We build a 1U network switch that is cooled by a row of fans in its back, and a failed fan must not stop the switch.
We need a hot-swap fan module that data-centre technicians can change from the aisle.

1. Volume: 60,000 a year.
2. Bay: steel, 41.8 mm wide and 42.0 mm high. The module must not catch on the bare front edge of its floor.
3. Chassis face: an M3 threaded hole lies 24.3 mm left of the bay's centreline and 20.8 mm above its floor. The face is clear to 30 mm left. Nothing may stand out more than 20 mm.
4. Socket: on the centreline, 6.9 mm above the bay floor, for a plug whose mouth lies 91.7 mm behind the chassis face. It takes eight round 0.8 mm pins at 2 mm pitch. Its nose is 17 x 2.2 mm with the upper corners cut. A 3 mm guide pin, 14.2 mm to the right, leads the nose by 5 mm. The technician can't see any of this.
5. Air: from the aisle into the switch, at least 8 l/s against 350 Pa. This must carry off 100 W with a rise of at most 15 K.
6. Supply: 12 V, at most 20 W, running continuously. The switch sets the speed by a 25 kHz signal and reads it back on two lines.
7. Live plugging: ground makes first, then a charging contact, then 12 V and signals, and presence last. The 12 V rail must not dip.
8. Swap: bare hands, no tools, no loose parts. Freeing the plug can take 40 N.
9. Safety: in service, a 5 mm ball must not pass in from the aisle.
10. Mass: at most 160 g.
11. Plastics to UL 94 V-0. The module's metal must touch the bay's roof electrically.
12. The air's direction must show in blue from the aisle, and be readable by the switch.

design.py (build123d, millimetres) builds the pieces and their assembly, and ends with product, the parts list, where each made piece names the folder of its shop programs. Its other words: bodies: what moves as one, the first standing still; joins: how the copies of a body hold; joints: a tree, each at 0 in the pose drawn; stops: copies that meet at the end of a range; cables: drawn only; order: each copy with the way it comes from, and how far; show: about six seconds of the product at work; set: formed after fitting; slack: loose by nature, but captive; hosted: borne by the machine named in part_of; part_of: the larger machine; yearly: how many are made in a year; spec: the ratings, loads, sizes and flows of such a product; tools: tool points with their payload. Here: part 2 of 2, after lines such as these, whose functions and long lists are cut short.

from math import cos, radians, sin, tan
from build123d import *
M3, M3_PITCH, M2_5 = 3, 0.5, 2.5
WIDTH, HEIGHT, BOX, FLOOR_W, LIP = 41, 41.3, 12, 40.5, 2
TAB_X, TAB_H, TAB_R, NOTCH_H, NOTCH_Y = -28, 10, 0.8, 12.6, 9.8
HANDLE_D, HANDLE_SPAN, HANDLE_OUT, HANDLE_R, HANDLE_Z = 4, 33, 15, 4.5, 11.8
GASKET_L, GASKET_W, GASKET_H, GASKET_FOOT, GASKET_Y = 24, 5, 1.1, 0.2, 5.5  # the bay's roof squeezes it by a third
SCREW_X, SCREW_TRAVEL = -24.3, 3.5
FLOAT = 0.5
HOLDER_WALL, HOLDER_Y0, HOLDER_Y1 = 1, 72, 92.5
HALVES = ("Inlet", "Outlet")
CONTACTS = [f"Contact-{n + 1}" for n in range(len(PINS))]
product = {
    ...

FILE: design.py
    "order": [
        {"put": ["Tray-1"]},
        {"put": ["Ferrule-1", "Thumb screw-1"], "from": [0, -1, 0], "travel": 20},
        {"put": ["Handle-1"], "from": [0, -1, 0], "travel": 20},
        {"put": ["Handle screw-1", "Handle screw-2"], "from": [0, 1, 0], "travel": 90},
        # each impeller is pushed on its cup and bonded, and the two are balanced in two planes to G6.3 before they go into the frame
        *[{"group": f"{half} wheel", "steps": [
            {"put": [f"{half} rotor-1"]},
            {"put": [f"{half} impeller-1"], "from": [0, way, 0], "travel": 30}]} for half, way in zip(HALVES, (-1, 1))],
        *[{"group": half, "steps": [
            {"put": [f"{half} housing-1"]},
            {"put": [f"{half} stator-1"], "from": [0, way, 0], "travel": 30},
            {"put": [f"@{half} wheel"], "from": [0, way, 0], "travel": 35}]} for half, way in zip(HALVES, (-1, 1))],
        {"group": "fan", "steps": [{"put": ["@Inlet"]}, *[{"put": [copy], "from": [0, 1, 0], "travel": 10} for copy in ("@Outlet", "Guard-1")]]},
        {"put": ["@fan"], "from": [0, 0, 1], "travel": 45},
        {"put": ["Fan washer-1", "Fan washer-2"], "from": [0, 1, 0], "travel": 10},
        {"put": [f"Fan screw-{n}" for n in (1, 2, 3, 4)], "from": [0, 1, 0], "travel": 80},  # with liquid thread locker, to 0.2 N m, which the plastic bears without creeping
        {"put": ["Holder-1"], "from": [0, 0, 1], "travel": 45},
        {"group": "header", "steps": [{"put": ["Plug-1"]}, {"put": CONTACTS, "from": [0, -1, 0], "travel": 10}]},  # pressed to depth against a stepped anvil
        {"group": "board", "steps": [{"put": ["Board-1"]}, *[{"put": [copy], "from": [0, 0, 1], "travel": 10} for copy in ("Lead header-1", "@header")]]},
        *[{"put": [copy], "from": [0, 0, 1], "travel": 45} for copy in ("@board", "Board washer-1", "Wave washer-1", "Board screw-1", "Lead plug-1")],
        {"put": ["Gasket-1", "Label-1"], "from": [0, 0, 1], "travel": 10},
    ],
    "show": [
        {"move": {"screw.slide": SCREW_TRAVEL, "screw.turn": 360 * SCREW_TRAVEL / M3_PITCH}, "seconds": 1.5},
        {"move": {"inlet": 1860, "outlet": 1440}, "seconds": 3.5, "steady": True},
        {"move": {"screw.slide": 0, "screw.turn": 0}, "seconds": 1},
    ],
    "spec": {
        "size": [WIDTH / 2 - TAB_X, HOLDER_Y1 + HANDLE_OUT + HANDLE_D / 2, HEIGHT + GASKET_H], "grams": 138, "volts": 12, "watts": 16.8,
        "mates": [["Inlet housing-1", "fan 40"], ["Outlet housing-1", "fan 40"], ["Thumb screw-1", "M3"]],
        "swap": {"pull": [0, -1, 0], "grip": "Handle-1", "release": "screw", "tools": False, "undo": ["Thumb screw-1"]},
        "air": {"in": [0, -1, 0], "watts": 100, "rise": 15},  # this module's share of the switch's heat
        "amps": {"Contact-4": 1.4},
        "floats": {"Plug-1": FLOAT},
        "loads": [{"on": "Handle-1", "newtons": 40, "way": [0, -1, 0]}, {"on": "Plug-1", "newtons": 40, "way": [0, -1, 0]}],
    },
}
